# Hangar inspection drone: product brief

**Who needs it, and why**
- Maintenance crews must inspect the upper skin of airliners in the hangar. Staging and lifts are slow to place.
- We want a guarded multirotor drone that flies a preset path, photographs the skin and sends the pictures to a tablet.

**Use**
- Up to 12 m high, 1 to 3 m from the skin, with no satellite signal.
- The camera aims from straight down to 25° above level, and stays level while the craft banks 25°.
- It carries only its own camera and sensors.
- One person lifts it by hand and changes its battery without tools.

**Targets**
- Volume: 40 a year.
- Length and width: 900 mm at most, for hangar side doors.
- Mass: 5.6 kg with the tablet.
- Flight: 0.27 h on a charge, at 660 W in hover.
- Supply: 22.2 V, to suit the chargers on site.

**Safety**
- If one motor or propeller fails, the craft still lands under control.
- A fault in the camera or computer must not stop the rotors.
- A 100 N push on the guard must not bring it into a propeller.
- It must survive a heavy landing on one foot.

**Environment**
- Dry hangar with a concrete floor; IP20 around the electronics.

**Must work with**
- The crews' rugged 10.1 inch tablet, 1.1 kg.

**Maker**
- A small-batch metal and plastics workshop. It has no carbon laminate, and makes no moulds for this number.

**Design reasoning**

# From the brief to the drone

## What the craft has to carry

The tablet takes 1.1 kg of the 5.6 kg, so the craft's budget is 4.5 kg. My estimate of the parts is higher: rotors 605 g, hub and arms 1,120, guard 870, housing 240, sensors and electronics 790, gimbal 220, battery 1,370, in all 5,215 g. I size for that weight, 51.2 N.

- **Hover:** 51.2 N, or 6.4 N a rotor with eight.
- **Heavy landing:** three times the weight on one foot, 154 N.
- **Push:** 100 N on the guard.

## Eight rotors inside 900 mm

| Layout | Within 900 mm | Verdict |
|---|---|---|
| Four single rotors | Simple | One failure brings it down |
| Eight rotors in a ring | 234 mm propellers; the front pair leaves 77 mm of width where the camera goes | No room for camera and scanner |
| Four coaxial pairs | 355.6 mm propellers on a 400 mm square; 350 mm free at the same place | Chosen |

The ring's discs also cover less, 0.344 m² against 0.397, so by the sum below it would need about 7% more power.

The four discs cover 0.397 m². Ideal power is 51.2 × √(51.2 / (2 × 1.225 × 0.397)) = 371 W. At an assumed 45% overall efficiency that is about 825 W. The same sum at 4.5 kg gives 660 W.

At an assumed 80% motor efficiency, each motor then gives 825 / 8 × 0.8 = 82.5 W at the shaft. Near 5,000 rpm that is 0.158 N m, against 0.2 rated and 0.28 peak. Thrust rises with torque, so the peak is 6.4 × 0.28 / 0.158 = 11 N a rotor. With one motor out, its corner gives 11 N, the opposite corner is held to 11, and the others give 22 each: 66 N against 51.2.

## Keeping the guard off the blades

Separate hoops at 185 mm radius would take 4,650 mm of strip. One fence round all four rotors takes 2,500 mm, so I use the fence, in four quarters.

Each corner splits into two bands, level with the upper and lower blades. Blade tips pass the guard by 7.2 mm and the housing by 4.2 mm. Such gaps need the arms in their exact places, so a 2 mm dowel in each inner hub saddle sets the reach and roll of its arm or boom.

The rear strip spans 160 mm from the rotor line to its tie. At 2.5 mm thick, I estimate that 115 N would close its gap, and only 99 N with the gap 1 mm short. So it is 3 mm thick, which lifts the 115 N to at most 115 × (3 / 2.5)³ = 199 N. The front one spans 91 mm and is 2 mm thick; there I estimate 130 N. Four stays tie the sides to the motor mounts.

## Arms that take the landing

Each arm is a 16 × 14 mm tube. From the outer hub clamp's face to the foot is 375 mm, so 154 N × 375 / 166 mm³ = 348 MPa. 6061-T6 would yield; 7075-T6 does not. At the lead port, if the motor mount's plates gave no help, it would be 154 × 195 / 68 mm³ = 442 MPa, still below yield. Two plates and two split clamps hold a motor pair on each arm.

## Camera at the nose, not the belly

The belly stands about 30 mm above the floor. A camera there would need longer legs, and the guard would block its upward view. At the nose it sits between the front discs.

Two hollow-shaft motors turn it: roll ±30°, pitch 30° up to 90° down. The camera link weighs about 140 g and balances within about 4 mm of its axis, which leaves at most 1.4 N × 4 = 6 N mm against 30 rated. Six rubber dampers separate the gimbal from the boom.

Two 20 m laser scanners replace satellite positioning, one sweeping level and one upright. A 40 m rangefinder reads height, and a 14 m sensor reads the distance to the skin.

## A battery that slides out aft

A 22.2 V, 10 Ah pack lies in a hard case on two rails under the hub. A printed latch catches the lower hub plate, and a blind-mate connector joins at the front. Hover draws 825 / 22.2 = 37 A, and all motors at their limit 96 A; the connector takes 90 A, with 120 A peak. The case crosses the lower rear discs, so those two propellers are first turned lengthwise.

The flight controller has its own 5 V converter. The motor cut-off is fed straight from the battery, so a fault in the payload or its converters cannot trip it.

## Pieces and processes

At 40 a year nothing earns a mould. Tubes and bars are sawn and drilled in jigs, sheet metal is laser-cut, and hollow shapes are printed in nylon.

| Pieces | Material | Process | What it asks of the shape |
|---|---|---|---|
| Housing, belly cover, battery case and bay, yoke, grips, feet | PA12 | Powder printing | Openings that let the powder out |
| Hub plates, deck, rear plate | Phenolic laminate | Routing | Rounded inner corners |
| Arms | 7075-T6 tube | Sawn, drilled | Straight, holes only |
| Booms, stays, side rods | 6061-T6 | Sawn; booms drilled | Stock sections |
| Clamps, saddles | 6061-T6 | Milled | One profile for each tube shape |
| Anchors, eyes, brackets | 6061-T6 | Sawn, drilled | Plain blocks |
| Arm plugs, propeller caps | 6061-T6 | Turned | Round outsides |
| Guard quarters | 7075-T6 | Laser, rolled | One radius each |
| Gimbal frames | 7075-T6 | Laser | Flat |
| Motor plates, cradle | 5052-H32 | Laser; cradle bent | Flat, or simple bends |
| Roll arm, boom blocks | 6061-T6 | Milled | Open to the cutter |
| Bumpers, pads | Foam | Laser | Flat, laid on |

Motors, propellers, speed controllers, scanners, camera, sensors, computer, battery, dampers, connectors and warning labels are bought.

## Leads

Two three-core motor leads run inside each arm to keyed plugs at the hub. The front boom carries five leads, for the scanner, gimbal and camera. The gimbal's limited travel lets its leads pass through the hollow shafts without slip rings.

## Assembly and service

1. Bolt the saddles to the lower hub plate; their bolts stand as studs. Press in the dowels.
2. Fit the battery bay and speed controllers.
3. Lay on the finished arms and plug in their motors, lay on the booms, then add clamps and upper plate.
4. Add power board, deck, yoke and gimbal, then stays, guard and feet.
5. Lower the slotted housing over the arms, close it with the belly cover, and stick on the warnings.
6. Slide in the battery; fit the propellers last.

The housing lifts off without disturbing an arm.

## Check against the brief

| Target | Verdict |
|---|---|
| 900 mm | Met: 786 wide, 813 long with the camera tilted up |
| 5.6 kg with tablet | Missed: about 6.31 kg |
| 660 W in hover | Missed: about 825 W |
| 0.27 h | Missed: 0.8 × 222 Wh / 825 W = 0.22 h |
| 22.2 V | Met: 6 cells × 3.7 V; the chargers still need a lead to fit the battery's blind-mate plug |
| 40 a year | No moulds needed; the workshop's hours for 40 aren't worked out yet |
| Camera angles | Met: 90° down against 90°, 30° up against 25°, 30° of roll against 25° |
| 12 m high, 1 to 3 m off | Sensors reach; flight to be tested |
| One motor out | 66 N against 51.2; to be tested |
| Faults leave the rotors running | To be tested |
| 100 N push | Estimated 130 N at the front, 112 N with the gap 1 mm short; at most 199 N and 171 N at the rear; sides and corners still to be worked out; all to be tested |
| Heavy landing | Arm below yield by the sums above; whole craft to be tested |
| Battery change without tools | Met, after turning two propellers |
| Lifted by one person | Met: 51.2 / 2 = 26 N a hand, with a grip on each side |
| IP20 | Housing only, to be tested; the gyro board on the camera is bare and needs a cover |
| Tablet | Radio link to be tested |

**Weak spots, and what must change**
- Weight causes the three misses, and metal in place of carbon is only part of it. To meet them, 710 g must come off. Carbon tubes and guard strips made elsewhere would replace about 0.9 kg of aluminium, and save only 0.9 × (1 − 1.6 / 2.8) = 0.39 kg at the same size. Question to the buyer: pay for them and take the craft at 5.9 kg, or take it at 6.3 kg, with hover power and flight time missed either way?
- The blade gaps are small and depend on careful assembly. With the gap 1 mm short, the front guard strips still take 130 × 6.2 / 7.2 = 112 N, and the rear ones at most 199 × 6.2 / 7.2 = 171 N.
- The rotors are open above and below, and their blades can maim a hand. Warnings beside the grips and over the battery's handle tell crews to wait for still blades and throw the motor switch off before they lift the craft or reach in. That doesn't close the hazard: grilles above and below the rotors must be drawn, and their weight and drag worked out, before release.
- The nose stands ahead of the guard's foam. The scanner's pad leads while the camera is level, but at 30° up the distance sensor stands about 9 mm ahead of that pad. The pad must grow by more than that, so that foam touches first.
- At the rear, the range sensor and the switch pod stand 5 mm behind the foam, so they meet a wall first. Pads deeper than that step must be added to the foam's rear ends. A knock could throw a plain motor switch and drop the craft, so this one has a locking lever like the power switch's.

## Fingers near the blades, and 710 g too much

The rotors stay open above and below, so hands depend on the warnings alone; the grilles aren't in the model yet. The model that follows has no lighter parts yet: carbon awaits the buyer's answer, and where the other 320 g can come off has still to be worked out.

design.py (build123d, millimetres) builds the pieces and their assembly, and ends with product, the parts list, where each made piece names the folder of its shop programs. Its other words: bodies: what moves as one, the first standing still; joins: how the copies of a body hold; joints: a tree, each at 0 in the pose drawn; after: joints that move first; holds_by: the pair that keeps a setting, or hand, or load; stops: copies that meet at the end of a range; cables: drawn only; order: each copy with the way it comes from, and how far; show: about six seconds of the product at work; comes_out: pulls right out; beside: lies by the product; limbs: a latch, tab or flap that bends as part of its piece; yearly: how many are made in a year; spec: the ratings, loads, sizes and flows of such a product; drives: what moves each axis; tools: tool points with their payload; balances: it walks, flies, swims or balances. Part 1 of 4:

FILE: design.py
"""Hangar inspection drone: a guarded coaxial octocopter with two laser scanners, a camera gimbal and its tablet."""

import functools
import math

from build123d import *


# ---------------------------------------------------------------- layout
ARM_Z = 90  # arms, booms and the guard's band lie at this height
MOTOR_XY = 200  # the four rotor axes stand on a square
MOTOR_R = MOTOR_XY * math.sqrt(2)
ARM_ANGLES = (45, 135, 225, 315)
BOOM_ANGLES = (90, 270)
M3_CLEAR, M25_CLEAR, PRINT_PLAY = 3.4, 2.7, 0.5
INSERT_HOLE, INSERT_DEEP, BOSS_D, PILOT_HOLE = 4, 8, 9, 1.7  # for M3 heat-set inserts and 2.2 thread-forming screws

# ---------------------------------------------------------------- housing
HOUSING_W, HOUSING_WALL = 216, 1.6
HOUSING_BOTTOM, HOUSING_TOP = 33, 149
SCALLOP_R = 182  # the four slanted faces are hollowed about the rotor axes
HOUSING_CORNER, HOUSING_EDGE = 9, 8
VENT_D, VENT_PITCH, VENT_FIELD = 3.5, 7, 40
ARM_HOLE, BOOM_HOLE = 17, 20
SIDE_VENT_Z, SIDE_VENT_COLUMNS = (66, 73, 80), 9
SLOT_W, TONGUE_RIB, PILLAR_D = 21.5, 10, 6  # the housing lifts off over arms and booms
LEDGE_X, LEDGE_Y, LEDGE_D, LEDGE_H = 99, 36, 9, 10
BELLY_T, BELLY_RIB, BELLY_RIB_T, BELLY_RIB_Y = 1.6, 6, 1.5, 30
BELLY_POST, BELLY_POST_X, BELLY_POST_Y = 40, 58, (40, -44)

# ---------------------------------------------------------------- battery case, which slides out aft, and its bay
BATTERY_W, BATTERY_L, BATTERY_H, BATTERY_REAR = 86, 172, 36, 104.5  # set back against the gimbal's weight
PAD_L, PAD_W, PAD_T, PAD_FITTED, PAD_INSET, PAD_Y = 40, 14, 6, 4.2, 12, (-42, 79)
SLEEVE_Z, SLEEVE_WALL, SLEEVE_ROOF, SLEEVE_NOSE, RUNNER_W, RUNNER_H = 32, 1.5, 2, -84, 3, 4
SLEEVE_W, SLEEVE_H = BATTERY_W + PAD_FITTED + 2 * SLEEVE_WALL, SLEEVE_WALL + BATTERY_H + PAD_FITTED + SLEEVE_ROOF
NOSE_T, SPIGOT_L, NOSE_SCREW_X, NOSE_SCREW_Y, NOSE_PAD_Z = 2, 10, 19, -78, 13.5
LATCH_W, LATCH_T, LATCH_ROOT, LATCH_CATCH, LATCH_TOOTH, LATCH_PLAY, LATCH_OPEN = 14, 3, 76, 98, 2.2, 0.4, 6
HANDLE_W, HANDLE_T, HANDLE_END, HANDLE_Z, HANDLE_LIP, THUMB_Z = 40, 3, 130, 12, 6, 28
BAY_H, BAY_RAIL, BAY_REAR, BAY_FACE, BAY_WALL, BAY_WALL_H, BAY_TRAVEL = 10, 6, 84, -88, 5, 27, 200
BAY_BOLT_X, BAY_BOLT_Y, BAY_NOSE_BOLTS = 54.5, (0, 74), (-38, 0, 38)
CONNECTOR_X, CONNECTOR_Z, CONNECTOR_W, CONNECTOR_H, CONNECTOR_L, CONNECTOR_SCREWS = 23, 60, 20, 8, 10, 33
SHROUD_W, SHROUD_H, SHROUD_L, FLANGE_W, FLANGE_H, FLANGE_T, HOOD_L = 23, 12, 14, 40, 12, 5, 2
LEAD_PITCH, LEAD_Y = 11, -98  # where the battery leads rise

# ---------------------------------------------------------------- hub
PLATE_T = 2
CLAMP_H, CLAMP_W, CLAMP_T, CLAMP_GAP, CLAMP_BOLTS = 10, 29, 6, 0.5, 22
CLAMP_HOLE, SADDLE_PLAY = 3.2, 0.2
PIN_D, PIN_L, PIN_TIGHT, PIN_SNUG, PIN_CLEAR = 2, 6, 1.98, 2.02, 2.2  # a dowel in each inner saddle sets the reach and the roll of its tube
HUB_CLAMPS = (48, 84)  # from the centre
HUB_W, LOWER_PLATE_W, HUB_SCALLOP, HUB_EYE = 208, 188, 186, 52
LOWER_Z, UPPER_Z = ARM_Z - CLAMP_H - PLATE_T, ARM_Z + CLAMP_H  # undersides of the two plates
HUB_TOP = UPPER_Z + PLATE_T
ESC_L, ESC_W, ESC_H, ESC_X, ESC_Y, ESC_LEAD_X = 30, 15, 6, 79, (-26.5, -11, 11, 26.5), 89
MOTOR_PLUG_L, MOTOR_PLUG_W, MOTOR_PLUG_DEEP = 9, 12, 5  # MR30
STRAP_W, STRAP_SCREWS, STRAP_SPACER, GAP_PAD_T, CLINCH_HOLE = 10, 86, 7, 1.5, 4.2
UNDER_SCREWS = (-68, -88)  # the height sensor hangs on the left
BOARD_L, BOARD_W, BOARD_T, BOARD_POST = 112, 88, 1.6, 8
BOARD_HOLE_X, BOARD_HOLE_Y = 50, 38.5
FEED_Y, FEED_DRILL, FEED_W, FEED_H, FEED_L, FEED_PLUG_L, FEED_Z = -38, 3.8, 21, 10, 12, 14, 4.5  # XT90, the board's inlet
OUTLET_X, OUTLET_DRILL, OUTLET_PINS, OUTLET_SIGNAL = 48, 1.9, (4.5, -0.5), -5  # XT30 with two signal pins, one for each speed controller
OUTLET_W, OUTLET_H, OUTLET_L, OUTLET_PLUG_L = 15, 5.2, 12, 10
HARNESS_X, COMPUTER_FEED_Y, BOOM_LANE, SCANNER_FEED_X, EDGE_SOCKETS = 36, -11, 2.3, 33, (-8, 4)  # where its small sockets stand
BOARD_Z = HUB_TOP + BOARD_POST
DECK_W, DECK_L, DECK_SCALLOP, DECK_POST, DECK_POST_XY = 182, 198, 190, 20, 48
DECK_Z = HUB_TOP + DECK_POST
DECK_TOP = DECK_Z + PLATE_T
BOOM_PORT, BOOM_PORT_D = 66, 11  # leads enter each boom from above, between its clamps
COMPUTER_Y, COMPUTER_L, COMPUTER_W, COMPUTER_HOLES = -52, 85, 56, (58, 48)
PILOT_Y, PILOT_L, PILOT_W, PILOT_H, GEL, GEL_T = 9, 50, 38, 14, 10, 3
RADIO_X, RADIO_Y, RADIO_L, RADIO_W, RADIO_H, RADIO_HOLES = 66, 14, 40, 22, 9, 28
FAN_X, FAN_Y, FAN_S, FAN_T, FAN_PITCH, FAN_BORE, FAN_HUB = -66, 8, 40, 10, 32, 37.4, 21
DECK_SLOTS = ((-3, -DECK_L / 2, 34, 22), (HARNESS_X, 3, 8, 42), (-HARNESS_X, 3, 8, 42), (SCANNER_FEED_X + 2.5, 63, 13, 20))  # x, y, width, length
GH_W, GH_FEED_W, GH_L, GH_H, GH_PITCH = 8, 13, 5, 4.3, 1.25  # the computer's JST GH sockets: four ways, and eight for its supply
FRONT_PORTS, REAR_PORTS, SIDE_PORT = (-14, -4, 6), (-33, -10, 29.5, 38), 18

# ---------------------------------------------------------------- arms and rotors
ARM_D, ARM_WALL, ARM_L, ARM_PORT, ARM_PORT_D, ARM_BUSH_BORE = 16, 1, 433, 15.5, 8, 6.5
PLUG_HEAD, PLUG_NOSE, PLUG_L, PLUG_PLAY, PLUG_SCREW = 3, 10, 16, 0.3, 12
MOUNT_CLAMPS, MOUNT_L, MOUNT_W, MOUNT_D, MOUNT_EYE = 24, 56, 30, 34, 8
LUG_ALONG, LUG_ACROSS, LUG_D = 27, -22, 9
MOTOR_D, MOTOR_H, MOTOR_PCD, MOTOR_BASE, MOTOR_SHAFT = 44.4, 16, 25, 3, 4
STATOR_D, STATOR_SLOTS, MOTOR_TUBE, MOTOR_TUBE_H, MOTOR_SPOKES = 39, 18, 12, 11, 6
BEARING_D, BEARING_W, BEARING_Z = 9, 4, (0.5, 7)
PROP_D, PROP_HUB, PROP_HUB_T, PROP_SCREWS = 355.6, 19, 3, 12
# radius, chord, blade angle, leading edge ahead of and above the blade's axis, thickness
BLADE = ((6, 15, 0, 7.5, 0, 2.8), (14, 15, 1, 7.5, 0, 2.8), (23, 17, 8, 8, 0.7, 2.8), (33, 24, 18, 9.2, 1.7, 2.7), (44, 30.5, 21, 10.2, 2.3, 2.6), (57, 33.5, 19.5, 11, 2.5, 2.5),
         (72, 33.5, 16.5, 11.4, 2.4, 2.3), (88, 32, 13.8, 11.4, 2.2, 2.1), (104, 29.5, 11.7, 11, 1.9, 1.9), (120, 26.5, 10, 10.4, 1.7, 1.7), (135, 23.3, 8.8, 9.6, 1.4, 1.5),
         (149, 20, 7.9, 8.7, 1.2, 1.3), (160, 17, 7.3, 7.7, 1, 1.1), (168, 14.3, 6.9, 6.7, 0.8, 1), (174, 11, 6.6, 5.3, 0.6, 0.8), (PROP_D / 2, 5, 6.5, 2.5, 0.3, 0.6))
CAP_D, CAP_T, CAP_EDGE, SINK_D = 20, 3, 0.5, 6.8
MOUNT_TOP = CLAMP_H + PLATE_T
UPPER_BLADES, LOWER_BLADES = (6, -10, -3, 1), (2, -7, -2, 0)

# ---------------------------------------------------------------- guard
GUARD_R, REAR_GUARD_T, FRONT_GUARD_T, FOAM_T = 185, 3, 2, 5
GUARD_X = MOTOR_XY + GUARD_R
BAND, FORK, WINDOW, POST_W = 20, 90, 51, 24
SHOULDER, NECK, WINDOW_BEND, WINDOW_TIP = 18, 48, 12, 33  # along the straights, from where the corner ends
SHOULDER_R, NECK_R, WINDOW_R = 28, 32, 16
SIDE_L, REAR_END_L, FRONT_END_L = MOTOR_XY - 0.2, 166, 104
ANCHOR_Y, REAR_TIE_X, FRONT_TIE_X = 160, 40, 109
LEG_Z, FOAM_LEG_Z, FOOT_SCREW_Z = 9, 17, 28
FOOT_D, FOOT_TOP_D, FOOT_RIM, FOOT_TOP, FOOT_TAB_W, FOOT_TAB_T, FOOT_TAB_TOP = 32, 22, 3, 16, 12, 5, 34
FOOT_PAD_T, FOOT_IN = 4, 6
ROD_D, ROD_WALL, ROD_L, ROD_OFF = 6, 1, 308, 4
GRIP_L, GRIP_R, GRIP_WAIST, GRIP_LOBES, GRIP_SCREW_Y, GRIP_SCREW_Z = 100, 11, 9.5, 4, 12.5, 6.3
ANCHOR_W, ANCHOR_L, ANCHOR_H, ANCHOR_SCREW, ANCHOR_STAY = 15, 18, 8, 6, (11, 2)
STAY_D, EYE_W, EYE_L, EYE_END, EYE_SEAT = 4.5, 6, 15, 4, 7
BRACKET_L, BRACKET_W = 20, 10
LABEL_L, LABEL_W, LABEL_T, LABEL_Y, LABEL_Z = 60, 16, 0.2, 85, 120  # warnings beside the grips, and on the housing over the battery's handle

# ---------------------------------------------------------------- booms, yoke and rear end
BOOM_W, BOOM_WALL, BOOM_R, BOOM_START = 15, 1, 2, 32
FRONT_END, REAR_END = 290, 352
CASE_PORT, SCANNER_PORT, BUSH_BORE, BUSH_L = 236, 270, 9.5, 1.5
BLOCK_W, BLOCK_T, BLOCK_SCREWS, BLOCK_PLAY, BLOCK_LEAD = 28, 10, 20, 0.3, 0.4
YOKE_H, YOKE_BACK, YOKE_T, YOKE_FLAT, YOKE_HALF, YOKE_L = 50, 5, 5, 30, 89, 105
YOKE_SLOT_W, YOKE_SLOT_Z, YOKE_FLARE = 11, 11.5, 26
# windows of the left and the right cheek: from and to along the cheek, bottom and top; the roll motor looks into the last
CHEEK_WINDOWS = {-1: ((8, 73, 5.5, 17.5), (8, 73, -17.5, -5.5)), 1: ((8, 73, 5.5, 17.5), (33, 73, -17.5, -5.5), (8, 28, -14.5, 17.5))}
LEAD_WINDOWS, LID_PORT_X = ((-22, 15), (28, 18)), 26  # middle and width of the yoke's two ways for leads
FRAME_T, FRAME_X, FRAME_PITCH, FRAME_Z, FRAME_BAR, FRAME_NODE = 2, 11, 25, 37, 4, 9
DAMPER_D, DAMPER_L = 8, 15
YOKE_Y = -FRONT_END - FRAME_T - YOKE_BACK  # its front face
CASE_REAR, CASE_L, CASE_LEFT, CASE_SEAM, CASE_RIGHT = -215, 47, -11, 14, 33
CASE_TOP, CASE_BOTTOM, CASE_WALL, CASE_END, LID_BOTTOM, CASE_PLAY = 10, -38, 2, 5, -18, 0.4
LID_SCREW_Z, DRIVER_X, DRIVER_Z, DRIVER_HOLES = (-33, -23), -3, -23, (24, 16)
REAR_PLATE_T, REAR_TIE = 3, 30
DRUM_D, DRUM_L, DRUM_LEG, DRUM_HOLES = 56, 30, 13, (40, 24)
SCANNER_W, SCANNER_BASE, SCANNER_D, SCANNER_H, SCANNER_CAP, SCANNER_CAP_H, SCANNER_HOLES = 50, 26, 43, 68, 32, 4, 40
SCANNER_RING, SEAM_W, SEAM_DEEP = 8, 0.8, 0.5
TOP_SCANNER_Y, FRONT_SCANNER_Y = 68, -377
# the switches face aft under the drum, where a hand stays outside the guard; heights from the boom's axis
PANEL_W, PANEL_L, PANEL_T, PANEL_TOP, PANEL_BOTTOM, PANEL_CHEEK, PANEL_SLOPE = 56, 28, 2, -19, -45, 15, 12
PANEL_SCREW_X, PANEL_SCREW_Z, SWITCH_X, SWITCH_Z = 23, -24, (18, 0, -18), -36
SWITCH_BUSH, SWITCH_BUSH_L, SWITCH_BODY, SWITCH_LUG = 6, 7, 11, 5

# ---------------------------------------------------------------- gimbal
GIMBAL_MOTOR_D, GIMBAL_MOTOR_H, GIMBAL_STATOR_H, GIMBAL_PCD, GIMBAL_BORE, CABLE_WAY = 28, 15, 5, 16, 7, 9
ROLL_X, ROLL_POSE, ROLL_TRAVEL = 32, 9, 30  # the roll axis runs through the middle of what it carries
FRONT_FRAME_Y = -FRONT_END - FRAME_T - DAMPER_L  # its rear face
ROLL_Y = FRONT_FRAME_Y - FRAME_T - GIMBAL_MOTOR_H
ROLL_ARM_H, ROLL_ARM_T, ROLL_ARM_WEB, ROLL_ARM_KNEE, ROLL_ARM_REACH, ROLL_ARM_L = 22, 4, 6, 15, 40, 63
CHANNEL_L, CHANNEL_W, CHANNEL_DEEP, ARM_SLOT_L, ARM_SLOT_W = 27, 17, 3.5, 19, 6
STOP_R, STOP_D, STOP_L, STOP_HORN, TAIL_R = 19.5, 5, 18, 47, 4
PITCH_Y, PITCH_RANGE = -52, (-30, 90)  # from the roll motor's face; 30 up to straight down
PITCH_STOP_R, PITCH_STOP_ANGLE, PITCH_OVERRUN, CRADLE_HUB, CRADLE_HORN = 18, -20, 5, 12, 20
CRADLE_T, CRADLE_BEND, CRADLE_TAB, CRADLE_TAB_END, FINGER_W, FINGER_Y, FINGER_END = 2.5, 2.5, (3, 16), -29, 8, -18, 43
CRADLE_X = ROLL_ARM_REACH - ROLL_ARM_T - GIMBAL_MOTOR_H  # its face on the pitch motor
CAMERA_X, CAMERA_W, CAMERA_TOP, CAMERA_H, CAMERA_FRONT, CAMERA_T = -16, 46, 18, 40, 2, 16
CAMERA_SCREW_X, CAMERA_SCREW_Y, CAMERA_TRIM = (-22, -4), 9.5, 2.5  # the camera slides this far each way to trim the roll
LENS_X, LENS_D, LENS_L, LENS_RING_D, LENS_RING_L = -10, 43, 20, 42, 8
C_MOUNT, C_MOUNT_L, C_MOUNT_FOCUS = 25.4, 4, 17.5  # C mount: 1 inch x 32, and the sensor's depth behind the shoulder
LENS_SEAT, CAMERA_BACK = CAMERA_FRONT - LENS_RING_L, CAMERA_FRONT + CAMERA_T
GYRO_W, GYRO_L, GYRO_Z, GYRO_PITCH, CAMERA_SOCKET_X = 14, 20, 7, 14, 3
FINDER_X, FINDER_W, FINDER_H, FINDER_REAR, FINDER_L, FINDER_SCREW_Y = -15, 36, 19, 10, 32, 6

# ---------------------------------------------------------------- tablet
TABLET_W, TABLET_H, TABLET_T, TABLET_CORNER, TABLET_CORNER_T = 262, 184, 19, 4, 26
BEZEL_W, BEZEL_H, BEZEL_R, SCREEN_W, SCREEN_H, SCREEN_UP = 252, 175, 18, 216, 136, 0
TABLET_X, TABLET_Y, TABLET_TURN, TABLET_LEAN = -251, -446, -11.5, 10.5
TABLET_Z = (TABLET_H / 2 + TABLET_CORNER) * math.cos(math.radians(TABLET_LEAN)) + TABLET_CORNER_T * math.sin(math.radians(TABLET_LEAN))

# ---------------------------------------------------------------- patterns and places
LOW = (Align.CENTER, Align.CENTER, Align.MIN)
HIGH = (Align.CENTER, Align.CENTER, Align.MAX)
UP, DOWN, RIGHT, LEFT, AFT, FORE = (0, 0, 1), (0, 0, -1), (1, 0, 0), (-1, 0, 0), (0, 1, 0), (0, -1, 0)


def corners(x, y, centre=(0, 0)):
    return [(centre[0] + a * x, centre[1] + b * y) for a, b in ((1, 1), (-1, 1), (-1, -1), (1, -1))]


def turned(x, y, angle):
    point = Vector(x, y).rotate(Axis.Z, angle)
    return point.X, point.Y


def facing(x, y, z, way):
    """The place of a screw, nut or post whose +z points that way."""
    return Plane((x, y, z), z_dir=way).location


ROTOR_AXES = corners(MOTOR_XY, MOTOR_XY)
HUB_BOLTS = [turned(r, side * CLAMP_BOLTS / 2, a) for a in ARM_ANGLES + BOOM_ANGLES for r in HUB_CLAMPS for side in (1, -1)]
LEDGES = corners(LEDGE_X, LEDGE_Y)
TUBE_PINS = [turned(HUB_CLAMPS[0], 0, a) for a in ARM_ANGLES + BOOM_ANGLES]
PANEL_BOLTS = [(side * PANEL_SCREW_X, PANEL_SCREW_Z) for side in (1, -1)]
BAY_BOLTS = [*[(side * BAY_BOLT_X, y) for side in (1, -1) for y in BAY_BOLT_Y], *[(x, BAY_FACE - BOSS_D / 2) for x in BAY_NOSE_BOLTS]]
NOSE_SCREWS = [(side * NOSE_SCREW_X, NOSE_SCREW_Y) for side in (1, -1)]
CONNECTOR_BOLTS = [(side * CONNECTOR_SCREWS / 2, 0) for side in (1, -1)]
FEED_PINS = [(side * LEAD_PITCH / 2, 0) for side in (-1, 1)]
OUTLETS = [Rot(0, 0, a) * Pos(OUTLET_X, y, 0) for a in (0, 180) for y in ESC_Y]
PITCH_STOP = turned(PITCH_STOP_R, 0, PITCH_STOP_ANGLE)  # y and z from the pitch axis
GYRO_SCREWS = [(CAMERA_X, GYRO_Z + side * GYRO_PITCH / 2) for side in (1, -1)]
BELLY_POSTS = [(side * BELLY_POST_X, y) for side in (1, -1) for y in BELLY_POST_Y]
BOARD_POSTS = corners(BOARD_HOLE_X, BOARD_HOLE_Y)
DECK_POSTS = corners(DECK_POST_XY, DECK_POST_XY)
STRAP_BOLTS = corners(ESC_X, STRAP_SCREWS / 2)
UNDER_HOLES = [(x, 0) for x in UNDER_SCREWS]
SCANNER_BOLTS = corners(SCANNER_HOLES / 2, SCANNER_HOLES / 2)
DECK_SCREWS = [*corners(SCANNER_HOLES / 2, SCANNER_HOLES / 2, (0, TOP_SCANNER_Y)), *corners(COMPUTER_HOLES[0] / 2, COMPUTER_HOLES[1] / 2, (0, COMPUTER_Y)),
               *corners(RADIO_HOLES / 2, RADIO_Y, (RADIO_X, 0))]
FAN_BOLTS = corners(FAN_PITCH / 2, FAN_PITCH / 2, (FAN_X, FAN_Y))
MOTOR_BOLTS = [turned(MOTOR_PCD / 2, 0, a) for a in ARM_ANGLES]
MOUNT_BOLTS = corners(MOUNT_CLAMPS, CLAMP_BOLTS / 2)
BLOCK_BOLTS = corners(BLOCK_SCREWS / 2, BLOCK_SCREWS / 2)
GIMBAL_BOLTS = [turned(GIMBAL_PCD / 2, 0, a) for a in ARM_ANGLES]
DRUM_BOLTS = corners(DRUM_HOLES[0] / 2, DRUM_HOLES[1] / 2)
NODES = [(FRAME_X + k * FRAME_PITCH, side * FRAME_Z) for side in (1, -1) for k in (-1, 0, 1)]
LID_SCREWS = [(side * (CASE_L - CASE_END) / 2, z) for side in (1, -1) for z in LID_SCREW_Z]
DRIVER_SCREWS = corners(DRIVER_HOLES[0] / 2, DRIVER_HOLES[1] / 2, (0, DRIVER_Z))
POST_R = MOTOR_R + math.sqrt(GUARD_R**2 - (PLUG_NOSE / 2) ** 2)  # where a plug's nose seats on its post
ARM_START = POST_R - PLUG_HEAD - ARM_L
STAY_FROM = Vector(MOTOR_R + LUG_ALONG, LUG_ACROSS).rotate(Axis.Z, ARM_ANGLES[0])
STAY_TO = Vector(GUARD_X - ANCHOR_STAY[0], ANCHOR_Y + ANCHOR_STAY[1])
STAY_L = (STAY_TO - STAY_FROM).length
STAY_ROD = STAY_L - 2 * (EYE_L - EYE_END - EYE_SEAT + 0.2)
ROD_SEAT = ROD_L / 2 - (ANCHOR_Y + ANCHOR_SCREW - ANCHOR_L)
CHEEK = YOKE_Y - FRONT_SCANNER_Y - SCANNER_W / 2  # the yoke's cheeks run at 45 degrees to the scanner's shoulder, 5 clear of the blade tips
BRACKET_Y = -GUARD_X + BRACKET_W / 2
ARM_WEB_IN = ROLL_ARM_KNEE - ROLL_ARM_WEB * math.sqrt(2)  # the slanted web's inner face meets y = 0 here
ARM_WEB_MID = ((ARM_WEB_IN + ROLL_ARM_REACH) / 2, (ARM_WEB_IN - ROLL_ARM_REACH) / 2)


# ================================================================ housing
def scalloped(width, length, scallop, corner):
    """The hub's eight-sided outline: a rectangle that the four rotor discs bite into."""
    with BuildSketch() as outline:
        Rectangle(width, length)
        with Locations(*ROTOR_AXES):
            Circle(scallop, mode=Mode.SUBTRACT)
        fillet(outline.vertices(), corner)
    return outline.sketch


ARM_LEVEL = ARM_Z - HOUSING_BOTTOM
ARM_WALLS = [Plane((*turned(MOTOR_R - SCALLOP_R - 5, 0, a), ARM_LEVEL), x_dir=(*turned(0, 1, a), 0), z_dir=(*turned(1, 0, a), 0)) for a in ARM_ANGLES]


def housing_plan(inset=0):
    width = HOUSING_W - 2 * inset
    return scalloped(width, width, SCALLOP_R + inset, HOUSING_CORNER - inset)


def vent_field(wall):
    """An arm's hole and the vents round it; none breaks into the battery's doorway."""
    grid = [(i * VENT_PITCH, (k + 0.5) * VENT_PITCH) for i in range(-5, 6) for k in range(-6, 6)]
    doorway = [spot for spot in grid if (p := wall.from_local_coords(spot)).Y > 0 and abs(p.X) < SLEEVE_W / 2 + RUNNER_W and HOUSING_BOTTOM + p.Z < SLEEVE_Z + SLEEVE_H]
    with BuildSketch() as field:
        Circle(ARM_HOLE / 2)
        with Locations(*[spot for spot in grid if ARM_HOLE / 2 + VENT_D < math.hypot(*spot) < VENT_FIELD and spot not in doorway]):
            Circle(VENT_D / 2)
    return field.sketch


def sleeve_section(play=0, under=0):
    """The battery case seen from behind, with a runner along each top edge; or the room that it needs."""
    with BuildSketch() as section:
        Rectangle(SLEEVE_W + 2 * play, SLEEVE_H + play, align=(Align.CENTER, Align.MIN))
        with Locations((0, SLEEVE_H + play)):
            Rectangle(SLEEVE_W + 2 * (RUNNER_W + play), RUNNER_H + play + under, align=(Align.CENTER, Align.MAX))
    return section.sketch


def make_housing():
    height = HOUSING_TOP - HOUSING_BOTTOM
    with BuildPart() as room:
        extrude(housing_plan(HOUSING_WALL), amount=height - HOUSING_WALL)
        fillet(room.edges().group_by(Axis.Z)[-1], HOUSING_EDGE - HOUSING_WALL)
    with BuildPart() as housing:
        extrude(housing_plan(), amount=height)
        fillet(housing.edges().group_by(Axis.Z)[-1], HOUSING_EDGE)
        add(room.part, mode=Mode.SUBTRACT)
        with BuildSketch(Plane.XY.offset(HUB_TOP - HOUSING_BOTTOM)):  # ledges that sit on the hub
            for x, y in LEDGES:
                with Locations((x + math.copysign(2, x), y)):
                    RectangleRounded(LEDGE_D + 4, LEDGE_D, 2)
        extrude(amount=LEDGE_H)
        with BuildSketch(Plane.XY.offset(HUB_TOP - HOUSING_BOTTOM)):
            with Locations(*LEDGES):
                Circle(INSERT_HOLE / 2)
        extrude(amount=INSERT_DEEP, mode=Mode.SUBTRACT)
        with Locations(*[(x, y, height - HOUSING_WALL) for x, y in DECK_POSTS]):  # a hand on the roof presses these onto the deck's screws
            Cylinder(PILLAR_D / 2, HOUSING_TOP - HOUSING_WALL - DECK_TOP - 2.2, align=HIGH)
        with BuildSketch(Plane.XY.offset(height)):  # the top scanner stands through the roof
            with Locations((0, TOP_SCANNER_Y)):
                RectangleRounded(SCANNER_W + 1.5, SCANNER_W + 1.5, 3)
        extrude(amount=-2 * HOUSING_WALL, mode=Mode.SUBTRACT)
        for wall in ARM_WALLS:
            with BuildSketch(wall):
                add(vent_field(wall))
                Rectangle(SLOT_W, ARM_LEVEL, align=(Align.CENTER, Align.MAX))
            extrude(amount=12, mode=Mode.SUBTRACT)
        with BuildSketch(Plane.XZ):  # the booms' slots
            RectangleRounded(BOOM_HOLE, 2 * ARM_LEVEL + BOOM_HOLE, 3)
        extrude(amount=HOUSING_W, both=True, mode=Mode.SUBTRACT)
        with BuildSketch(Plane.YZ):  # air for the speed controllers
            with Locations(*[(0, z - HOUSING_BOTTOM) for z in SIDE_VENT_Z]):
                with GridLocations(VENT_PITCH, 0, SIDE_VENT_COLUMNS, 1):
                    Circle(VENT_D / 2)
        extrude(amount=HOUSING_W, both=True, mode=Mode.SUBTRACT)
        with BuildSketch(Plane.XZ):  # the battery case slides out here
            with Locations((0, SLEEVE_Z - HOUSING_BOTTOM)):
                add(sleeve_section(PRINT_PLAY, PRINT_PLAY))
        extrude(amount=HOUSING_W, dir=AFT, mode=Mode.SUBTRACT)
    return housing.part


def belly_plan(inset):
    """A horseshoe round the battery case."""
    with BuildSketch() as plan:
        add(housing_plan(HOUSING_WALL + PRINT_PLAY + inset))
        with Locations((0, BAY_FACE - inset)):
            RectangleRounded(SLEEVE_W + 2 * (PRINT_PLAY + inset), 2 * HOUSING_W, 1 + inset, align=(Align.CENTER, Align.MIN), mode=Mode.SUBTRACT)
    return plan.sketch


def make_belly_cover():  # stays on when the battery is changed; its five tongues close the housing's slots
    seat = LOWER_Z - BELLY_POST - HOUSING_BOTTOM
    walls = {**dict.fromkeys(ARM_ANGLES, MOTOR_R - SCALLOP_R), BOOM_ANGLES[1]: HOUSING_W / 2}
    with BuildPart() as tongues:
        extrude(housing_plan(), amount=ARM_LEVEL - PRINT_PLAY)
        extrude(belly_plan(BELLY_RIB_T / 2), amount=BELLY_T + BELLY_RIB, mode=Mode.SUBTRACT)
        with BuildSketch(Plane.XY.offset(BELLY_T + BELLY_RIB)):
            add(housing_plan(HOUSING_WALL))
        extrude(amount=ARM_LEVEL, mode=Mode.SUBTRACT)
        with BuildSketch():
            for a, wall in walls.items():
                with Locations(turned(wall, 0, a)):
                    Rectangle(TONGUE_RIB, (SLOT_W if a in ARM_ANGLES else BOOM_HOLE) - 2 * PRINT_PLAY, a)
        extrude(amount=ARM_LEVEL, mode=Mode.INTERSECT)
        with BuildSketch(*ARM_WALLS):
            add(vent_field(ARM_WALLS[-1]))
        extrude(amount=12, mode=Mode.SUBTRACT)
        with Locations((0, 0, ARM_LEVEL)):
            Box(BOOM_HOLE, 2 * HOUSING_W, BOOM_HOLE, mode=Mode.SUBTRACT)
    with BuildPart() as cover:
        extrude(belly_plan(0), amount=BELLY_T + BELLY_RIB)
        with BuildSketch(Plane.XY.offset(BELLY_T)):  # a rim stays, and two ribs across each leg
            add(belly_plan(BELLY_RIB_T))
            with GridLocations(0, 2 * BELLY_RIB_Y, 1, 2):
                Rectangle(HOUSING_W, BELLY_RIB_T, mode=Mode.SUBTRACT)
        extrude(amount=BELLY_RIB, mode=Mode.SUBTRACT)
        add(tongues.part)
        for a, wall in walls.items():  # two gussets behind each tongue
            with BuildSketch(*[Plane.XZ.rotated((0, 0, a)).offset(side * VENT_PITCH / 2) for side in (1, -1)]):
                Polygon((wall - HOUSING_WALL - TONGUE_RIB, BELLY_T), (wall - 1, BELLY_T), (wall - 1, LOWER_Z - HOUSING_BOTTOM), (wall - HOUSING_WALL - 1, LOWER_Z - HOUSING_BOTTOM), align=None)
            extrude(amount=BELLY_RIB_T / 2, both=True)
        with Locations(*BELLY_POSTS):
            Cylinder(BOSS_D / 2, seat, align=LOW)
            Cylinder(M3_CLEAR / 2, seat, align=LOW, mode=Mode.SUBTRACT)
        with BuildSketch():  # the height sensor looks through here
            with Locations((sum(UNDER_SCREWS) / 2, 0)):
                RectangleRounded(34, 24, 5)
        extrude(amount=BELLY_T, mode=Mode.SUBTRACT)
    return cover.part


# ================================================================ battery case and bay
LATCH_TOP = LOWER_Z - LATCH_PLAY - SLEEVE_Z
BATTERY_X, BATTERY_FRONT = -PAD_FITTED / 2, BATTERY_REAR - BATTERY_L  # the pads press the pack to the left, down and aft
NOSE_Y = SLEEVE_NOSE - NOSE_T


def latch_section():
    """The latch from the side: a spring arm whose tooth snaps into the lower hub plate, and a thumb key above the handle."""
    low, catch, leg = LATCH_TOP - LATCH_T, LATCH_CATCH - LATCH_PLAY, HOUSING_W / 2 - 1
    with BuildSketch() as section:
        Polygon((LATCH_ROOT - 14, SLEEVE_H), (LATCH_ROOT - 14, SLEEVE_H - SLEEVE_ROOF), (LATCH_ROOT - 2, SLEEVE_H - SLEEVE_ROOF), (LATCH_ROOT, low), (leg, low), (leg, THUMB_Z),
                (HANDLE_END, THUMB_Z), (HANDLE_END, THUMB_Z + LATCH_T), (leg + LATCH_T, THUMB_Z + LATCH_T), (leg + LATCH_T, LATCH_TOP), (catch, LATCH_TOP),
                (catch, LATCH_TOP + LATCH_TOOTH), (catch - 2, LATCH_TOP + LATCH_TOOTH), (catch - 2 - 2 * LATCH_TOOTH, LATCH_TOP), (LATCH_ROOT - 8, LATCH_TOP), align=None)
        fillet(section.vertices().filter_by_position(Axis.X, leg - 1, HANDLE_END + 1), 1)
    return section.sketch


def make_battery_case():  # a hard case for the soft pack; the latch is pressed and the handle pulled with one hand
    """Its origin lies in its underside, below the hub's middle."""
    rear, middle = HOUSING_W / 2, sum(PAD_Y) / 2
    with BuildPart() as room:
        with BuildSketch(Plane.XY.offset(SLEEVE_WALL)):
            add(housing_plan(SLEEVE_WALL))
            Rectangle(SLEEVE_W - 2 * SLEEVE_WALL, HOUSING_W, mode=Mode.INTERSECT)
            with Locations(*[(side * BATTERY_W / 4, BATTERY_REAR) for side in (1, -1)]):  # the pack stands against these ribs
                Rectangle(8, rear - BATTERY_REAR, align=(Align.CENTER, Align.MIN), mode=Mode.SUBTRACT)
        extrude(amount=BATTERY_H + PAD_FITTED)
    with BuildPart() as case:
        with BuildSketch(Plane.XZ.offset(-SLEEVE_NOSE)):
            add(sleeve_section())
        extrude(amount=HOUSING_W, dir=AFT)
        chamfer(case.edges().group_by(Axis.Y)[0].filter_by(lambda e: abs(e.center().X) > SLEEVE_W / 2 + 1 and e.center().Z < SLEEVE_H - 1), 1)
        extrude(housing_plan(), amount=SLEEVE_H, mode=Mode.INTERSECT)
        add(room.part, mode=Mode.SUBTRACT)
        with BuildSketch(Plane.YZ):  # air for the cells
            with Locations((middle, SLEEVE_WALL + BATTERY_H / 2)):
                with GridLocations(38, 0, 2, 1):
                    RectangleRounded(32, 22, 6)
        extrude(amount=SLEEVE_W, both=True, mode=Mode.SUBTRACT)
        with BuildSketch(Plane.XY.offset(SLEEVE_H)):
            with Locations((0, middle - 6)):
                RectangleRounded(SLEEVE_W - 30, 60, 10)
        extrude(amount=-SLEEVE_ROOF, mode=Mode.SUBTRACT)
        with Locations((0, LATCH_ROOT - 2, THUMB_Z - 5)):  # room for the latch
            Box(LATCH_W + 4 * PRINT_PLAY, rear, SLEEVE_H, align=(Align.CENTER, Align.MIN, Align.MIN), mode=Mode.SUBTRACT)
        with BuildSketch(Plane.YZ):
            add(latch_section())
        extrude(amount=LATCH_W / 2, both=True)
        with BuildSketch(Plane.YZ) as handle:
            Polygon((rear, HANDLE_Z - HANDLE_T), (rear + HANDLE_T, HANDLE_Z), (HANDLE_END - HANDLE_T, HANDLE_Z), (HANDLE_END - HANDLE_T, HANDLE_Z - HANDLE_LIP), (HANDLE_END, HANDLE_Z - HANDLE_LIP),
                    (HANDLE_END, HANDLE_Z + HANDLE_T), (rear + HANDLE_T, HANDLE_Z + HANDLE_T), (rear, HANDLE_Z + 2 * HANDLE_T), align=None)
            fillet(handle.vertices().filter_by_position(Axis.X, rear + 1, HANDLE_END + 1), 1)
        extrude(amount=HANDLE_W / 2, both=True)
        with Locations(*NOSE_SCREWS):
            Cylinder(1.25, SLEEVE_WALL, align=LOW, mode=Mode.SUBTRACT)
    return case.part


def make_battery_cap():  # shuts the case's nose and carries the plug
    """Its origin is that of the case."""
    wide, high, seat = SLEEVE_W - 2 * SLEEVE_WALL - PRINT_PLAY, BATTERY_H + PAD_FITTED - PRINT_PLAY, BATTERY_FRONT - PAD_FITTED
    with BuildPart() as cap:
        with Locations((0, NOSE_Y, 0)):
            Box(SLEEVE_W, NOSE_T, SLEEVE_H, align=(Align.CENTER, Align.MIN, Align.MIN))
        chamfer(cap.edges().group_by(Axis.Y)[0], 1)
        with BuildSketch(Plane.XZ.offset(-SLEEVE_NOSE)):  # the spigot
            with Locations((0, SLEEVE_WALL + high / 2)):
                RectangleRounded(wide, high, 2)
                RectangleRounded(wide - 2 * SLEEVE_WALL, high - 2 * SLEEVE_WALL, 0.5, mode=Mode.SUBTRACT)
        extrude(amount=SPIGOT_L, dir=AFT)
        chamfer(cap.faces().sort_by(Axis.Y)[-1].outer_wire().edges(), 0.5)
        with BuildSketch(Plane.XY.offset(SLEEVE_WALL)):  # the seat of the nose pad, on two screw bosses
            with Locations((0, SLEEVE_NOSE)):
                Rectangle(2 * NOSE_SCREW_X + 6, seat - SLEEVE_NOSE, align=(Align.CENTER, Align.MIN))
                Rectangle(2 * NOSE_SCREW_X - 6, seat - SLEEVE_NOSE - NOSE_T, align=(Align.CENTER, Align.MIN), mode=Mode.SUBTRACT)
        extrude(amount=NOSE_PAD_Z + PAD_W / 2 - SLEEVE_WALL)
        with Locations(*[facing(x, y, SLEEVE_WALL, DOWN) for x, y in NOSE_SCREWS]):
            Hole(PILOT_HOLE / 2, 10)
        with BuildSketch(Plane.XZ.offset(-SLEEVE_NOSE)):
            with Locations((CONNECTOR_X, CONNECTOR_Z - SLEEVE_Z)):
                RectangleRounded(CONNECTOR_W + PRINT_PLAY, CONNECTOR_H + PRINT_PLAY, 2)
                with Locations(*CONNECTOR_BOLTS):
                    Circle(M3_CLEAR / 2)
        extrude(amount=NOSE_T, mode=Mode.SUBTRACT)
    return cap.part


def make_battery_bay():  # two grooved rails under the hub, and a front wall that stops the case and holds the socket
    """Its origin is the middle of the lower hub plate's underside."""
    inside, drop, front = SLEEVE_W + 2 * PRINT_PLAY, SLEEVE_Z - LOWER_Z, BAY_FACE - BAY_WALL
    covered = [(x, y) for x, y in HUB_BOLTS if inside / 2 < abs(x) < inside / 2 + BAY_RAIL]
    with BuildPart() as bay:
        with BuildSketch():
            with Locations((0, front)):
                Rectangle(inside + 2 * BAY_RAIL, BAY_REAR - front, align=(Align.CENTER, Align.MIN))
            with Locations(*BAY_BOLTS, *covered):
                Circle(BOSS_D / 2)
        extrude(amount=-BAY_H)
        with Locations((CONNECTOR_X, BAY_FACE, 0)):
            Box(FLANGE_W + 2 * BAY_WALL, BAY_WALL, BAY_WALL_H, align=(Align.CENTER, Align.MAX, Align.MAX))
        extrude(scalloped(LOWER_PLATE_W, HUB_W, HUB_SCALLOP, 6), amount=BAY_WALL_H, dir=DOWN, mode=Mode.INTERSECT)
        with BuildSketch(Plane.XZ.offset(-NOSE_Y)):
            Rectangle(inside, 2 * BAY_H)
            with Locations((0, drop)):
                add(sleeve_section(PRINT_PLAY))
        extrude(amount=HOUSING_W, dir=AFT, mode=Mode.SUBTRACT)
        with BuildSketch(Plane.XZ.offset(-BAY_REAR)):  # the grooves' lead-in
            with Locations((0, drop + SLEEVE_H + (PRINT_PLAY - RUNNER_H) / 2 - 0.5)):
                Rectangle(inside + 2 * RUNNER_W + 2, RUNNER_H + PRINT_PLAY + 2)
        extrude(amount=5, taper=18, mode=Mode.SUBTRACT)
        with Locations(*HUB_BOLTS):  # room for the hub bolts' heads
            Hole(3.5, 2)
        with Locations(*covered):  # and a way for the key to those above the rails
            Hole(2, BAY_H)
        with Locations(*BAY_BOLTS):
            Hole(INSERT_HOLE / 2, INSERT_DEEP)
        with BuildSketch(Plane.XZ.offset(-BAY_FACE)):
            with Locations((CONNECTOR_X, CONNECTOR_Z - LOWER_Z)):
                RectangleRounded(SHROUD_W + PRINT_PLAY, SHROUD_H + PRINT_PLAY, 2)
        extrude(amount=BAY_WALL, mode=Mode.SUBTRACT)
        with Locations(*[facing(CONNECTOR_X + x, BAY_FACE, CONNECTOR_Z - LOWER_Z, AFT) for x, _ in CONNECTOR_BOLTS]):
            CounterBoreHole(M3_CLEAR / 2, 3.25, NOSE_T, BAY_WALL)
    return bay.part


def battery_pad_sketch():
    with BuildSketch() as sketch:
        RectangleRounded(PAD_L, PAD_W, 3)
    return sketch.sketch


def make_battery_pad():  # squeezed from 6 to 4.2: it takes up a pack 1.8 small, or one 2 large or swollen
    return plate(battery_pad_sketch(), PAD_T)


# ================================================================ hub
def hub_plate_sketch(width):
    with BuildSketch() as sketch:
        add(scalloped(width, HUB_W, HUB_SCALLOP, 6))
        Circle(HUB_EYE / 2, mode=Mode.SUBTRACT)
        with Locations((CONNECTOR_X, -HUB_W / 2)):  # the battery leads are laid into this notch
            RectangleRounded(LEAD_PITCH + 9, HUB_W + 2 * LEAD_Y + 9, 3, mode=Mode.SUBTRACT)
        with Locations(*corners(29, 78)[:3]):
            RectangleRounded(18, 20, 5, mode=Mode.SUBTRACT)
        with Locations(*HUB_BOLTS):
            Circle(M3_CLEAR / 2, mode=Mode.SUBTRACT)
    return sketch.sketch


def lower_plate_sketch():
    with BuildSketch() as sketch:
        add(hub_plate_sketch(LOWER_PLATE_W))
        with Locations((0, LATCH_CATCH)):  # the battery's latch catches here
            RectangleRounded(LATCH_W + 6, 8, 2.5, align=(Align.CENTER, Align.MAX), mode=Mode.SUBTRACT)
        with Locations(*BELLY_POSTS, *STRAP_BOLTS, *UNDER_HOLES, *BAY_BOLTS):
            Circle(M3_CLEAR / 2, mode=Mode.SUBTRACT)
        with Locations(*TUBE_PINS):
            Circle(PIN_CLEAR / 2, mode=Mode.SUBTRACT)
    return sketch.sketch


def upper_plate_sketch():
    with BuildSketch() as sketch:
        add(hub_plate_sketch(HUB_W))
        with GridLocations(2 * ESC_X - 10, 0, 2, 1):  # fingers, leads and air pass to the speed controllers and the motors' plugs
            RectangleRounded(ESC_L + 10, ESC_Y[-1] - ESC_Y[0] + ESC_W, 4, mode=Mode.SUBTRACT)
        with GridLocations(0, 2 * BOOM_PORT, 1, 2):
            RectangleRounded(16, 20, 4, mode=Mode.SUBTRACT)
        with Locations(*LEDGES, *BOARD_POSTS, *DECK_POSTS):
            Circle(M3_CLEAR / 2, mode=Mode.SUBTRACT)
    return sketch.sketch


def deck_sketch():
    with BuildSketch() as sketch:
        add(scalloped(DECK_W, DECK_L, DECK_SCALLOP, 6))
        with Locations((FAN_X, FAN_Y)):
            Circle(FAN_BORE / 2 - 0.7, mode=Mode.SUBTRACT)
        for x, y, width, length in DECK_SLOTS:
            with Locations((x, y)):
                RectangleRounded(width, length, 3, mode=Mode.SUBTRACT)
        with Locations(*DECK_POSTS, *DECK_SCREWS, *FAN_BOLTS):
            Circle(M3_CLEAR / 2, mode=Mode.SUBTRACT)
    return sketch.sketch


def plate(sketch, thickness):
    with BuildPart() as part:
        extrude(sketch, amount=thickness, dir=UP)
    return part.part


def make_lower_hub_plate():
    return plate(lower_plate_sketch(), PLATE_T)


def make_upper_hub_plate():
    return plate(upper_plate_sketch(), PLATE_T)


def make_deck():
    return plate(deck_sketch(), PLATE_T)


def clamp_sketch(square):
    """Half of a split clamp, seen along its tube; the two halves stay CLAMP_GAP apart, so the bolts squeeze the tube."""
    with BuildSketch() as sketch:
        with Locations((0, CLAMP_GAP / 2)):
            Rectangle(CLAMP_W, CLAMP_H - CLAMP_GAP / 2, align=(Align.CENTER, Align.MIN))
        if square:
            RectangleRounded(BOOM_W + SADDLE_PLAY, BOOM_W, BOOM_R - 0.3, mode=Mode.SUBTRACT)
        else:
            Circle(ARM_D / 2, mode=Mode.SUBTRACT)
        fillet(sketch.vertices().filter_by(lambda v: abs(v.X) > CLAMP_BOLTS / 2), 0.8)
        fillet(sketch.vertices().filter_by(lambda v: abs(v.X) < CLAMP_BOLTS / 2 and v.Y < CLAMP_GAP), 0.4)
    return sketch.sketch


def clamp_half(square, saddle):
    """A saddle is tapped, so that its two bolts hold it to its plate and stand as studs for the other half."""
    with BuildPart() as clamp:
        with BuildSketch(Plane.YZ):
            add(clamp_sketch(square))
        extrude(amount=CLAMP_T / 2, both=True)
        with GridLocations(0, CLAMP_BOLTS, 1, 2):
            Cylinder(1.5 if saddle else CLAMP_HOLE / 2, CLAMP_H, align=LOW, mode=Mode.SUBTRACT)
        if saddle:
            Cylinder(PIN_TIGHT / 2, CLAMP_H, align=LOW, mode=Mode.SUBTRACT)
    return clamp.part


def make_tube_clamp():
    return clamp_half(square=False, saddle=False)


def make_tube_saddle():
    return clamp_half(square=False, saddle=True)


def make_boom_clamp():
    return clamp_half(square=True, saddle=False)


def make_boom_saddle():
    return clamp_half(square=True, saddle=True)


def strap_sketch():
    with BuildSketch() as sketch:
        SlotCenterToCenter(STRAP_SCREWS, STRAP_W, rotation=90)
        with GridLocations(0, STRAP_SCREWS, 1, 2):
            Circle(CLINCH_HOLE / 2, mode=Mode.SUBTRACT)
    return sketch.sketch


def make_controller_strap():  # holds four speed controllers down and spreads their heat; with its screws slackened from below they slide out sideways
    return plate(strap_sketch(), PLATE_T)


BOARD_CORNER = 3


def make_power_board():
    with BuildPart() as board:
        with BuildSketch():
            RectangleRounded(BOARD_L, BOARD_W, BOARD_CORNER)
            with Locations(*BOARD_POSTS):
                Circle(CLAMP_HOLE / 2, mode=Mode.SUBTRACT)
            with Locations(*[(CONNECTOR_X + x, FEED_Y) for x, _ in FEED_PINS]):  # the power sockets are soldered into these on the bench
                Circle(FEED_DRILL / 2, mode=Mode.SUBTRACT)
            with Locations(*[place * Pos(0, y) for place in OUTLETS for y in OUTLET_PINS]):
                Circle(OUTLET_DRILL / 2, mode=Mode.SUBTRACT)
        extrude(amount=BOARD_T)
    return board.part


# ================================================================ arms and motor mounts
ARM_HOLES = ((MOTOR_R - ARM_PORT - ARM_START, ARM_PORT_D), (ARM_L + PLUG_HEAD - PLUG_SCREW, CLAMP_HOLE))


def make_arm():
    (port, port_d), (screw, screw_d) = ARM_HOLES
    with BuildPart() as arm:
        with BuildSketch(Plane.YZ):
            Circle(ARM_D / 2)
            Circle(ARM_D / 2 - ARM_WALL, mode=Mode.SUBTRACT)
        extrude(amount=ARM_L)
        with Locations((port, 0)):  # the motors' leads go in here
            Cylinder(port_d / 2, 2 * ARM_D, mode=Mode.SUBTRACT)
        with Locations((screw, 0)):
            Cylinder(screw_d / 2, ARM_D, align=LOW, mode=Mode.SUBTRACT)
        with Locations((HUB_CLAMPS[0] - ARM_START, 0)):  # the dowel's hole
            Cylinder(PIN_SNUG / 2, ARM_D, align=HIGH, mode=Mode.SUBTRACT)
    return arm.part


PLUG_R = ARM_D / 2 - ARM_WALL - PLUG_PLAY / 2
PLUG_PROFILE = ((PLUG_NOSE / 2, 0), (ARM_D / 2, -1), (ARM_D / 2, -PLUG_HEAD), (PLUG_R, -PLUG_HEAD), (PLUG_R, 0.8 - PLUG_L), (PLUG_R - 0.8, -PLUG_L))
BLIND_M3, BLIND_CONE = 8, 0.75  # depth of a blind M3 hole for an 8 mm screw through the guard


def make_arm_plug():
    with BuildPart() as plug:
        with BuildSketch(Plane.XZ):
            Polygon((0, -BLIND_M3), (1.5, -BLIND_M3), (1.5, 0), *PLUG_PROFILE, (0, -PLUG_L), align=None)
        revolve(axis=Axis.Z)
        with Locations((0, 0, -PLUG_SCREW)):
            Cylinder(1.5, ARM_D, rotation=(0, 90, 0), mode=Mode.SUBTRACT)
    return plug.part


def motor_plate_sketch(lug):
    with BuildSketch() as sketch:
        RectangleRounded(MOUNT_L, MOUNT_W, 3)
        Circle(MOUNT_D / 2)
        if lug:  # the stay is bolted here
            with Locations((LUG_ALONG, (LUG_ACROSS - CLAMP_BOLTS / 2) / 2)):
                SlotCenterToCenter(-LUG_ACROSS - CLAMP_BOLTS / 2, LUG_D, rotation=90)
            with Locations((LUG_ALONG, LUG_ACROSS)):
                Circle(M3_CLEAR / 2, mode=Mode.SUBTRACT)
        Circle(MOUNT_EYE / 2, mode=Mode.SUBTRACT)
        with Locations((-ARM_PORT, 0)):
            Circle(ARM_PORT_D / 2, mode=Mode.SUBTRACT)
        with Locations(*MOTOR_BOLTS, *MOUNT_BOLTS):
            Circle(M3_CLEAR / 2, mode=Mode.SUBTRACT)
    return sketch.sketch


def make_upper_motor_plate():
    return plate(motor_plate_sketch(lug=False), PLATE_T)


def make_lower_motor_plate():
    return plate(motor_plate_sketch(lug=True), PLATE_T)


CAP_BORE = MOTOR_SHAFT + 0.2


def make_propeller_cap():
    with BuildPart() as cap:
        Cylinder(CAP_D / 2, CAP_T, align=LOW)
        chamfer(cap.edges().group_by(Axis.Z)[-1], CAP_EDGE / 2)
        with Locations((0, 0, CAP_T)):
            Hole(CAP_BORE / 2)
            with GridLocations(PROP_SCREWS, 0, 2, 1):
                CounterSinkHole(CLAMP_HOLE / 2, SINK_D / 2, counter_sink_angle=90)
    return cap.part

# ================================================================ guard
def fork_sketch(length, holes=()):
    """One straight of the guard, from the corner's end: the two bands close into one."""
    with BuildSketch() as window:
        Polygon((0, -WINDOW / 2), (WINDOW_BEND, -WINDOW / 2), (WINDOW_TIP, 0), (WINDOW_BEND, WINDOW / 2), (0, WINDOW / 2), align=None)
        fillet(window.vertices().group_by(Axis.X)[1], WINDOW_R)
        fillet(window.vertices().group_by(Axis.X)[-1], 1.5)
    with BuildSketch() as fork:
        half = [(0, FORK / 2), (SHOULDER, FORK / 2), (NECK, BAND / 2), (length, BAND / 2)]
        Polygon(*[(t, -z) for t, z in half], *half[::-1], align=None)
        fillet(fork.vertices().filter_by_position(Axis.X, SHOULDER - 1, SHOULDER + 1), SHOULDER_R)
        fillet(fork.vertices().filter_by_position(Axis.X, NECK - 1, NECK + 1), NECK_R)
        add(window.sketch, mode=Mode.SUBTRACT)
        for t, z, d in holes:
            with Locations((t, z)):
                Circle(d / 2, mode=Mode.SUBTRACT)
    return fork.sketch


SIDE_HOLES = ((MOTOR_XY - ANCHOR_Y, 0, M3_CLEAR), (MOTOR_XY - GRIP_SCREW_Y, GRIP_SCREW_Z, 2.5), (MOTOR_XY - GRIP_SCREW_Y, -GRIP_SCREW_Z, 2.5))
POST_HOLES = (0, FOOT_SCREW_Z - ARM_Z)
POST_ANGLE = math.degrees(POST_W / GUARD_R)
REAR_GUARD = dict(radius=GUARD_R, thickness=REAR_GUARD_T, end=REAR_END_L, leg=LEG_Z, tie=REAR_TIE_X)
FRONT_GUARD = dict(radius=GUARD_R, thickness=FRONT_GUARD_T, end=FRONT_END_L, leg=LEG_Z, tie=FRONT_TIE_X)
REAR_BUMPER = dict(radius=GUARD_R + REAR_GUARD_T, thickness=FOAM_T, end=REAR_END_L, leg=FOAM_LEG_Z, tie=None)
FRONT_BUMPER = dict(radius=GUARD_R + FRONT_GUARD_T, thickness=FOAM_T, end=FRONT_END_L, leg=FOAM_LEG_Z, tie=None)


def quarter(radius, thickness, end, leg, tie, mirrored=False):
    """A quarter of the guard or of its foam about the rotor's axis: side straight, windowed corner with post and leg, end straight."""
    side_plane = Plane((radius, 0, 0), x_dir=FORE, z_dir=LEFT)
    end_plane = Plane((0, radius, 0), x_dir=LEFT, z_dir=AFT)
    with BuildPart() as guard:
        with BuildSketch(Plane.XZ):
            with Locations(*[(radius + thickness / 2, side * (FORK + WINDOW) / 4) for side in (1, -1)]):
                Rectangle(thickness, (FORK - WINDOW) / 2)
        revolve(axis=Axis.Z, revolution_arc=90)
        with BuildSketch(Plane.XZ.rotated((0, 0, 45 - POST_ANGLE / 2))):
            for low, high in ((-WINDOW / 2, WINDOW / 2), (leg - ARM_Z, -FORK / 2)):
                with Locations((radius, low)):
                    Rectangle(thickness, high - low, align=Align.MIN)
        revolve(axis=Axis.Z, revolution_arc=POST_ANGLE)
        with BuildSketch(side_plane):
            add(fork_sketch(SIDE_L, SIDE_HOLES if tie else ()))
        extrude(amount=thickness, dir=RIGHT)
        with BuildSketch(end_plane):
            add(fork_sketch(end, [(MOTOR_XY - tie, 0, M3_CLEAR)] if tie else ()))
        extrude(amount=thickness, dir=AFT)
        if tie:
            with Locations(*[facing(*turned(radius, 0, 45), z, (1, 1, 0)) for z in POST_HOLES]):
                Cylinder(M3_CLEAR / 2, 4 * thickness, mode=Mode.SUBTRACT)
        if mirrored:
            mirror(about=Plane.YZ, mode=Mode.REPLACE)
    return guard.part


def make_rear_right_guard():
    return quarter(**REAR_GUARD)


def make_rear_left_guard():
    return quarter(**REAR_GUARD, mirrored=True)


def make_front_left_guard():
    return quarter(**FRONT_GUARD)


def make_front_right_guard():
    return quarter(**FRONT_GUARD, mirrored=True)


def make_rear_right_bumper():
    return quarter(**REAR_BUMPER)


def make_rear_left_bumper():
    return quarter(**REAR_BUMPER, mirrored=True)


def make_front_left_bumper():
    return quarter(**FRONT_BUMPER)


def make_front_right_bumper():
    return quarter(**FRONT_BUMPER, mirrored=True)


def make_side_rod():
    with BuildPart() as rod:
        with BuildSketch(Plane.XZ):
            Circle(ROD_D / 2)
            Circle(ROD_D / 2 - ROD_WALL, mode=Mode.SUBTRACT)
        extrude(amount=ROD_L / 2, both=True)
    return rod.part


def make_grip():
    """A finger grip on the side rod; its flat back bridges the seam between two guard quarters."""
    pitch, bore = GRIP_L / GRIP_LOBES, (ROD_D + PRINT_PLAY) / 2
    waves = [(GRIP_R if k % 2 == 0 else GRIP_WAIST, (pitch - GRIP_L + k * pitch) / 2) for k in range(2 * GRIP_LOBES - 1)]
    with BuildPart() as grip:
        with BuildSketch():
            with BuildLine():
                Spline((GRIP_WAIST - 2, -GRIP_L / 2), (GRIP_R - 1, 3 - GRIP_L / 2), *waves, (GRIP_R - 1, GRIP_L / 2 - 3), (GRIP_WAIST - 2, GRIP_L / 2))
                Polyline((GRIP_WAIST - 2, GRIP_L / 2), (bore + 0.3, GRIP_L / 2), (bore, GRIP_L / 2 - 0.5), (bore, 0.5 - GRIP_L / 2), (bore + 0.3, -GRIP_L / 2), (GRIP_WAIST - 2, -GRIP_L / 2))
            make_face()
            with Locations((waves[GRIP_LOBES - 1][0] - SEAM_DEEP, 0)):  # the seam round its middle
                Rectangle(2 * SEAM_DEEP + 1, SEAM_W, align=(Align.MIN, Align.CENTER), mode=Mode.SUBTRACT)
        revolve(axis=Axis.Y)
        split(bisect_by=Plane.YZ.offset(ROD_OFF), keep=Keep.BOTTOM)
        with BuildSketch(Plane.YZ.offset(ROD_OFF)):
            with Locations(*corners(GRIP_SCREW_Y, GRIP_SCREW_Z)):
                Circle(PILOT_HOLE / 2)
        extrude(amount=-9, mode=Mode.SUBTRACT)
    return grip.part


ROD_BORE = ROD_D + 0.2


def make_stay_anchor():
    """Its origin is the middle of the screw hole in the face that lies on the guard."""
    near = ANCHOR_SCREW - ANCHOR_L
    with BuildPart() as anchor:
        with Locations((0, ANCHOR_SCREW, 0)):
            Box(ANCHOR_W, ANCHOR_L, ANCHOR_H, align=(Align.MAX, Align.MAX, Align.CENTER))
        with Locations(facing(0, 0, 0, RIGHT)):
            Hole(1.5, BLIND_M3)
        with Locations(facing(-ROD_OFF, near, 0, FORE)):
            CounterSinkHole(ROD_BORE / 2, ROD_BORE / 2 + 0.3, ROD_SEAT + 0.2, counter_sink_angle=90)
        with Locations((-ANCHOR_STAY[0], ANCHOR_STAY[1], ANCHOR_H / 2)):
            Hole(1.5)
    return anchor.part


def make_stay():
    with BuildPart() as stay:
        Cylinder(STAY_D / 2, STAY_ROD, rotation=(0, 90, 0))
    return stay.part


EYE_BORE = STAY_D + 0.1


def make_stay_eye():
    """Its origin is the middle of its bolt hole; the stay is bonded in from +x."""
    with BuildPart() as eye:
        with Locations((-EYE_END, 0, 0)):
            Box(EYE_L, EYE_W, EYE_W, align=(Align.MIN, Align.CENTER, Align.CENTER))
        Hole(CLAMP_HOLE / 2)
        with Locations(facing(EYE_L - EYE_END, 0, 0, RIGHT)):
            CounterSinkHole(EYE_BORE / 2, EYE_BORE / 2 + 0.3, EYE_SEAT, counter_sink_angle=90)
    return eye.part


def make_foot():
    """Its origin lies on the floor under the leg's inner face; the leg stands in the curved slot."""
    with BuildPart() as foot:
        with BuildSketch(Plane.XZ):
            with Locations((-FOOT_IN, 0)):
                Polygon((0, FOOT_PAD_T), (FOOT_D / 2, FOOT_PAD_T), (FOOT_D / 2, FOOT_PAD_T + FOOT_RIM), (FOOT_TOP_D / 2, FOOT_TOP), (0, FOOT_TOP), align=None)
        revolve(axis=Axis((-FOOT_IN, 0, 0), UP))
        with BuildSketch(Plane.YZ.offset(-FOOT_TAB_T)) as tab:
            with Locations((0, LEG_Z)):
                Rectangle(FOOT_TAB_W, FOOT_TAB_TOP - LEG_Z, align=(Align.CENTER, Align.MIN))
            fillet(tab.vertices().group_by(Axis.Y)[-1], 4)
        extrude(amount=FOOT_TAB_T + 1)
        with BuildSketch(Plane.XY.offset(LEG_Z)):
            with Locations((-GUARD_R, 0)):
                Circle(GUARD_R + REAR_GUARD_T + PRINT_PLAY)
                Circle(GUARD_R, mode=Mode.SUBTRACT)
        extrude(amount=FOOT_TAB_TOP, mode=Mode.SUBTRACT)
        with Locations((0, 0, FOOT_SCREW_Z)):
            Cylinder(M3_CLEAR / 2, FOOT_D, rotation=(0, 90, 0), mode=Mode.SUBTRACT)
    return foot.part
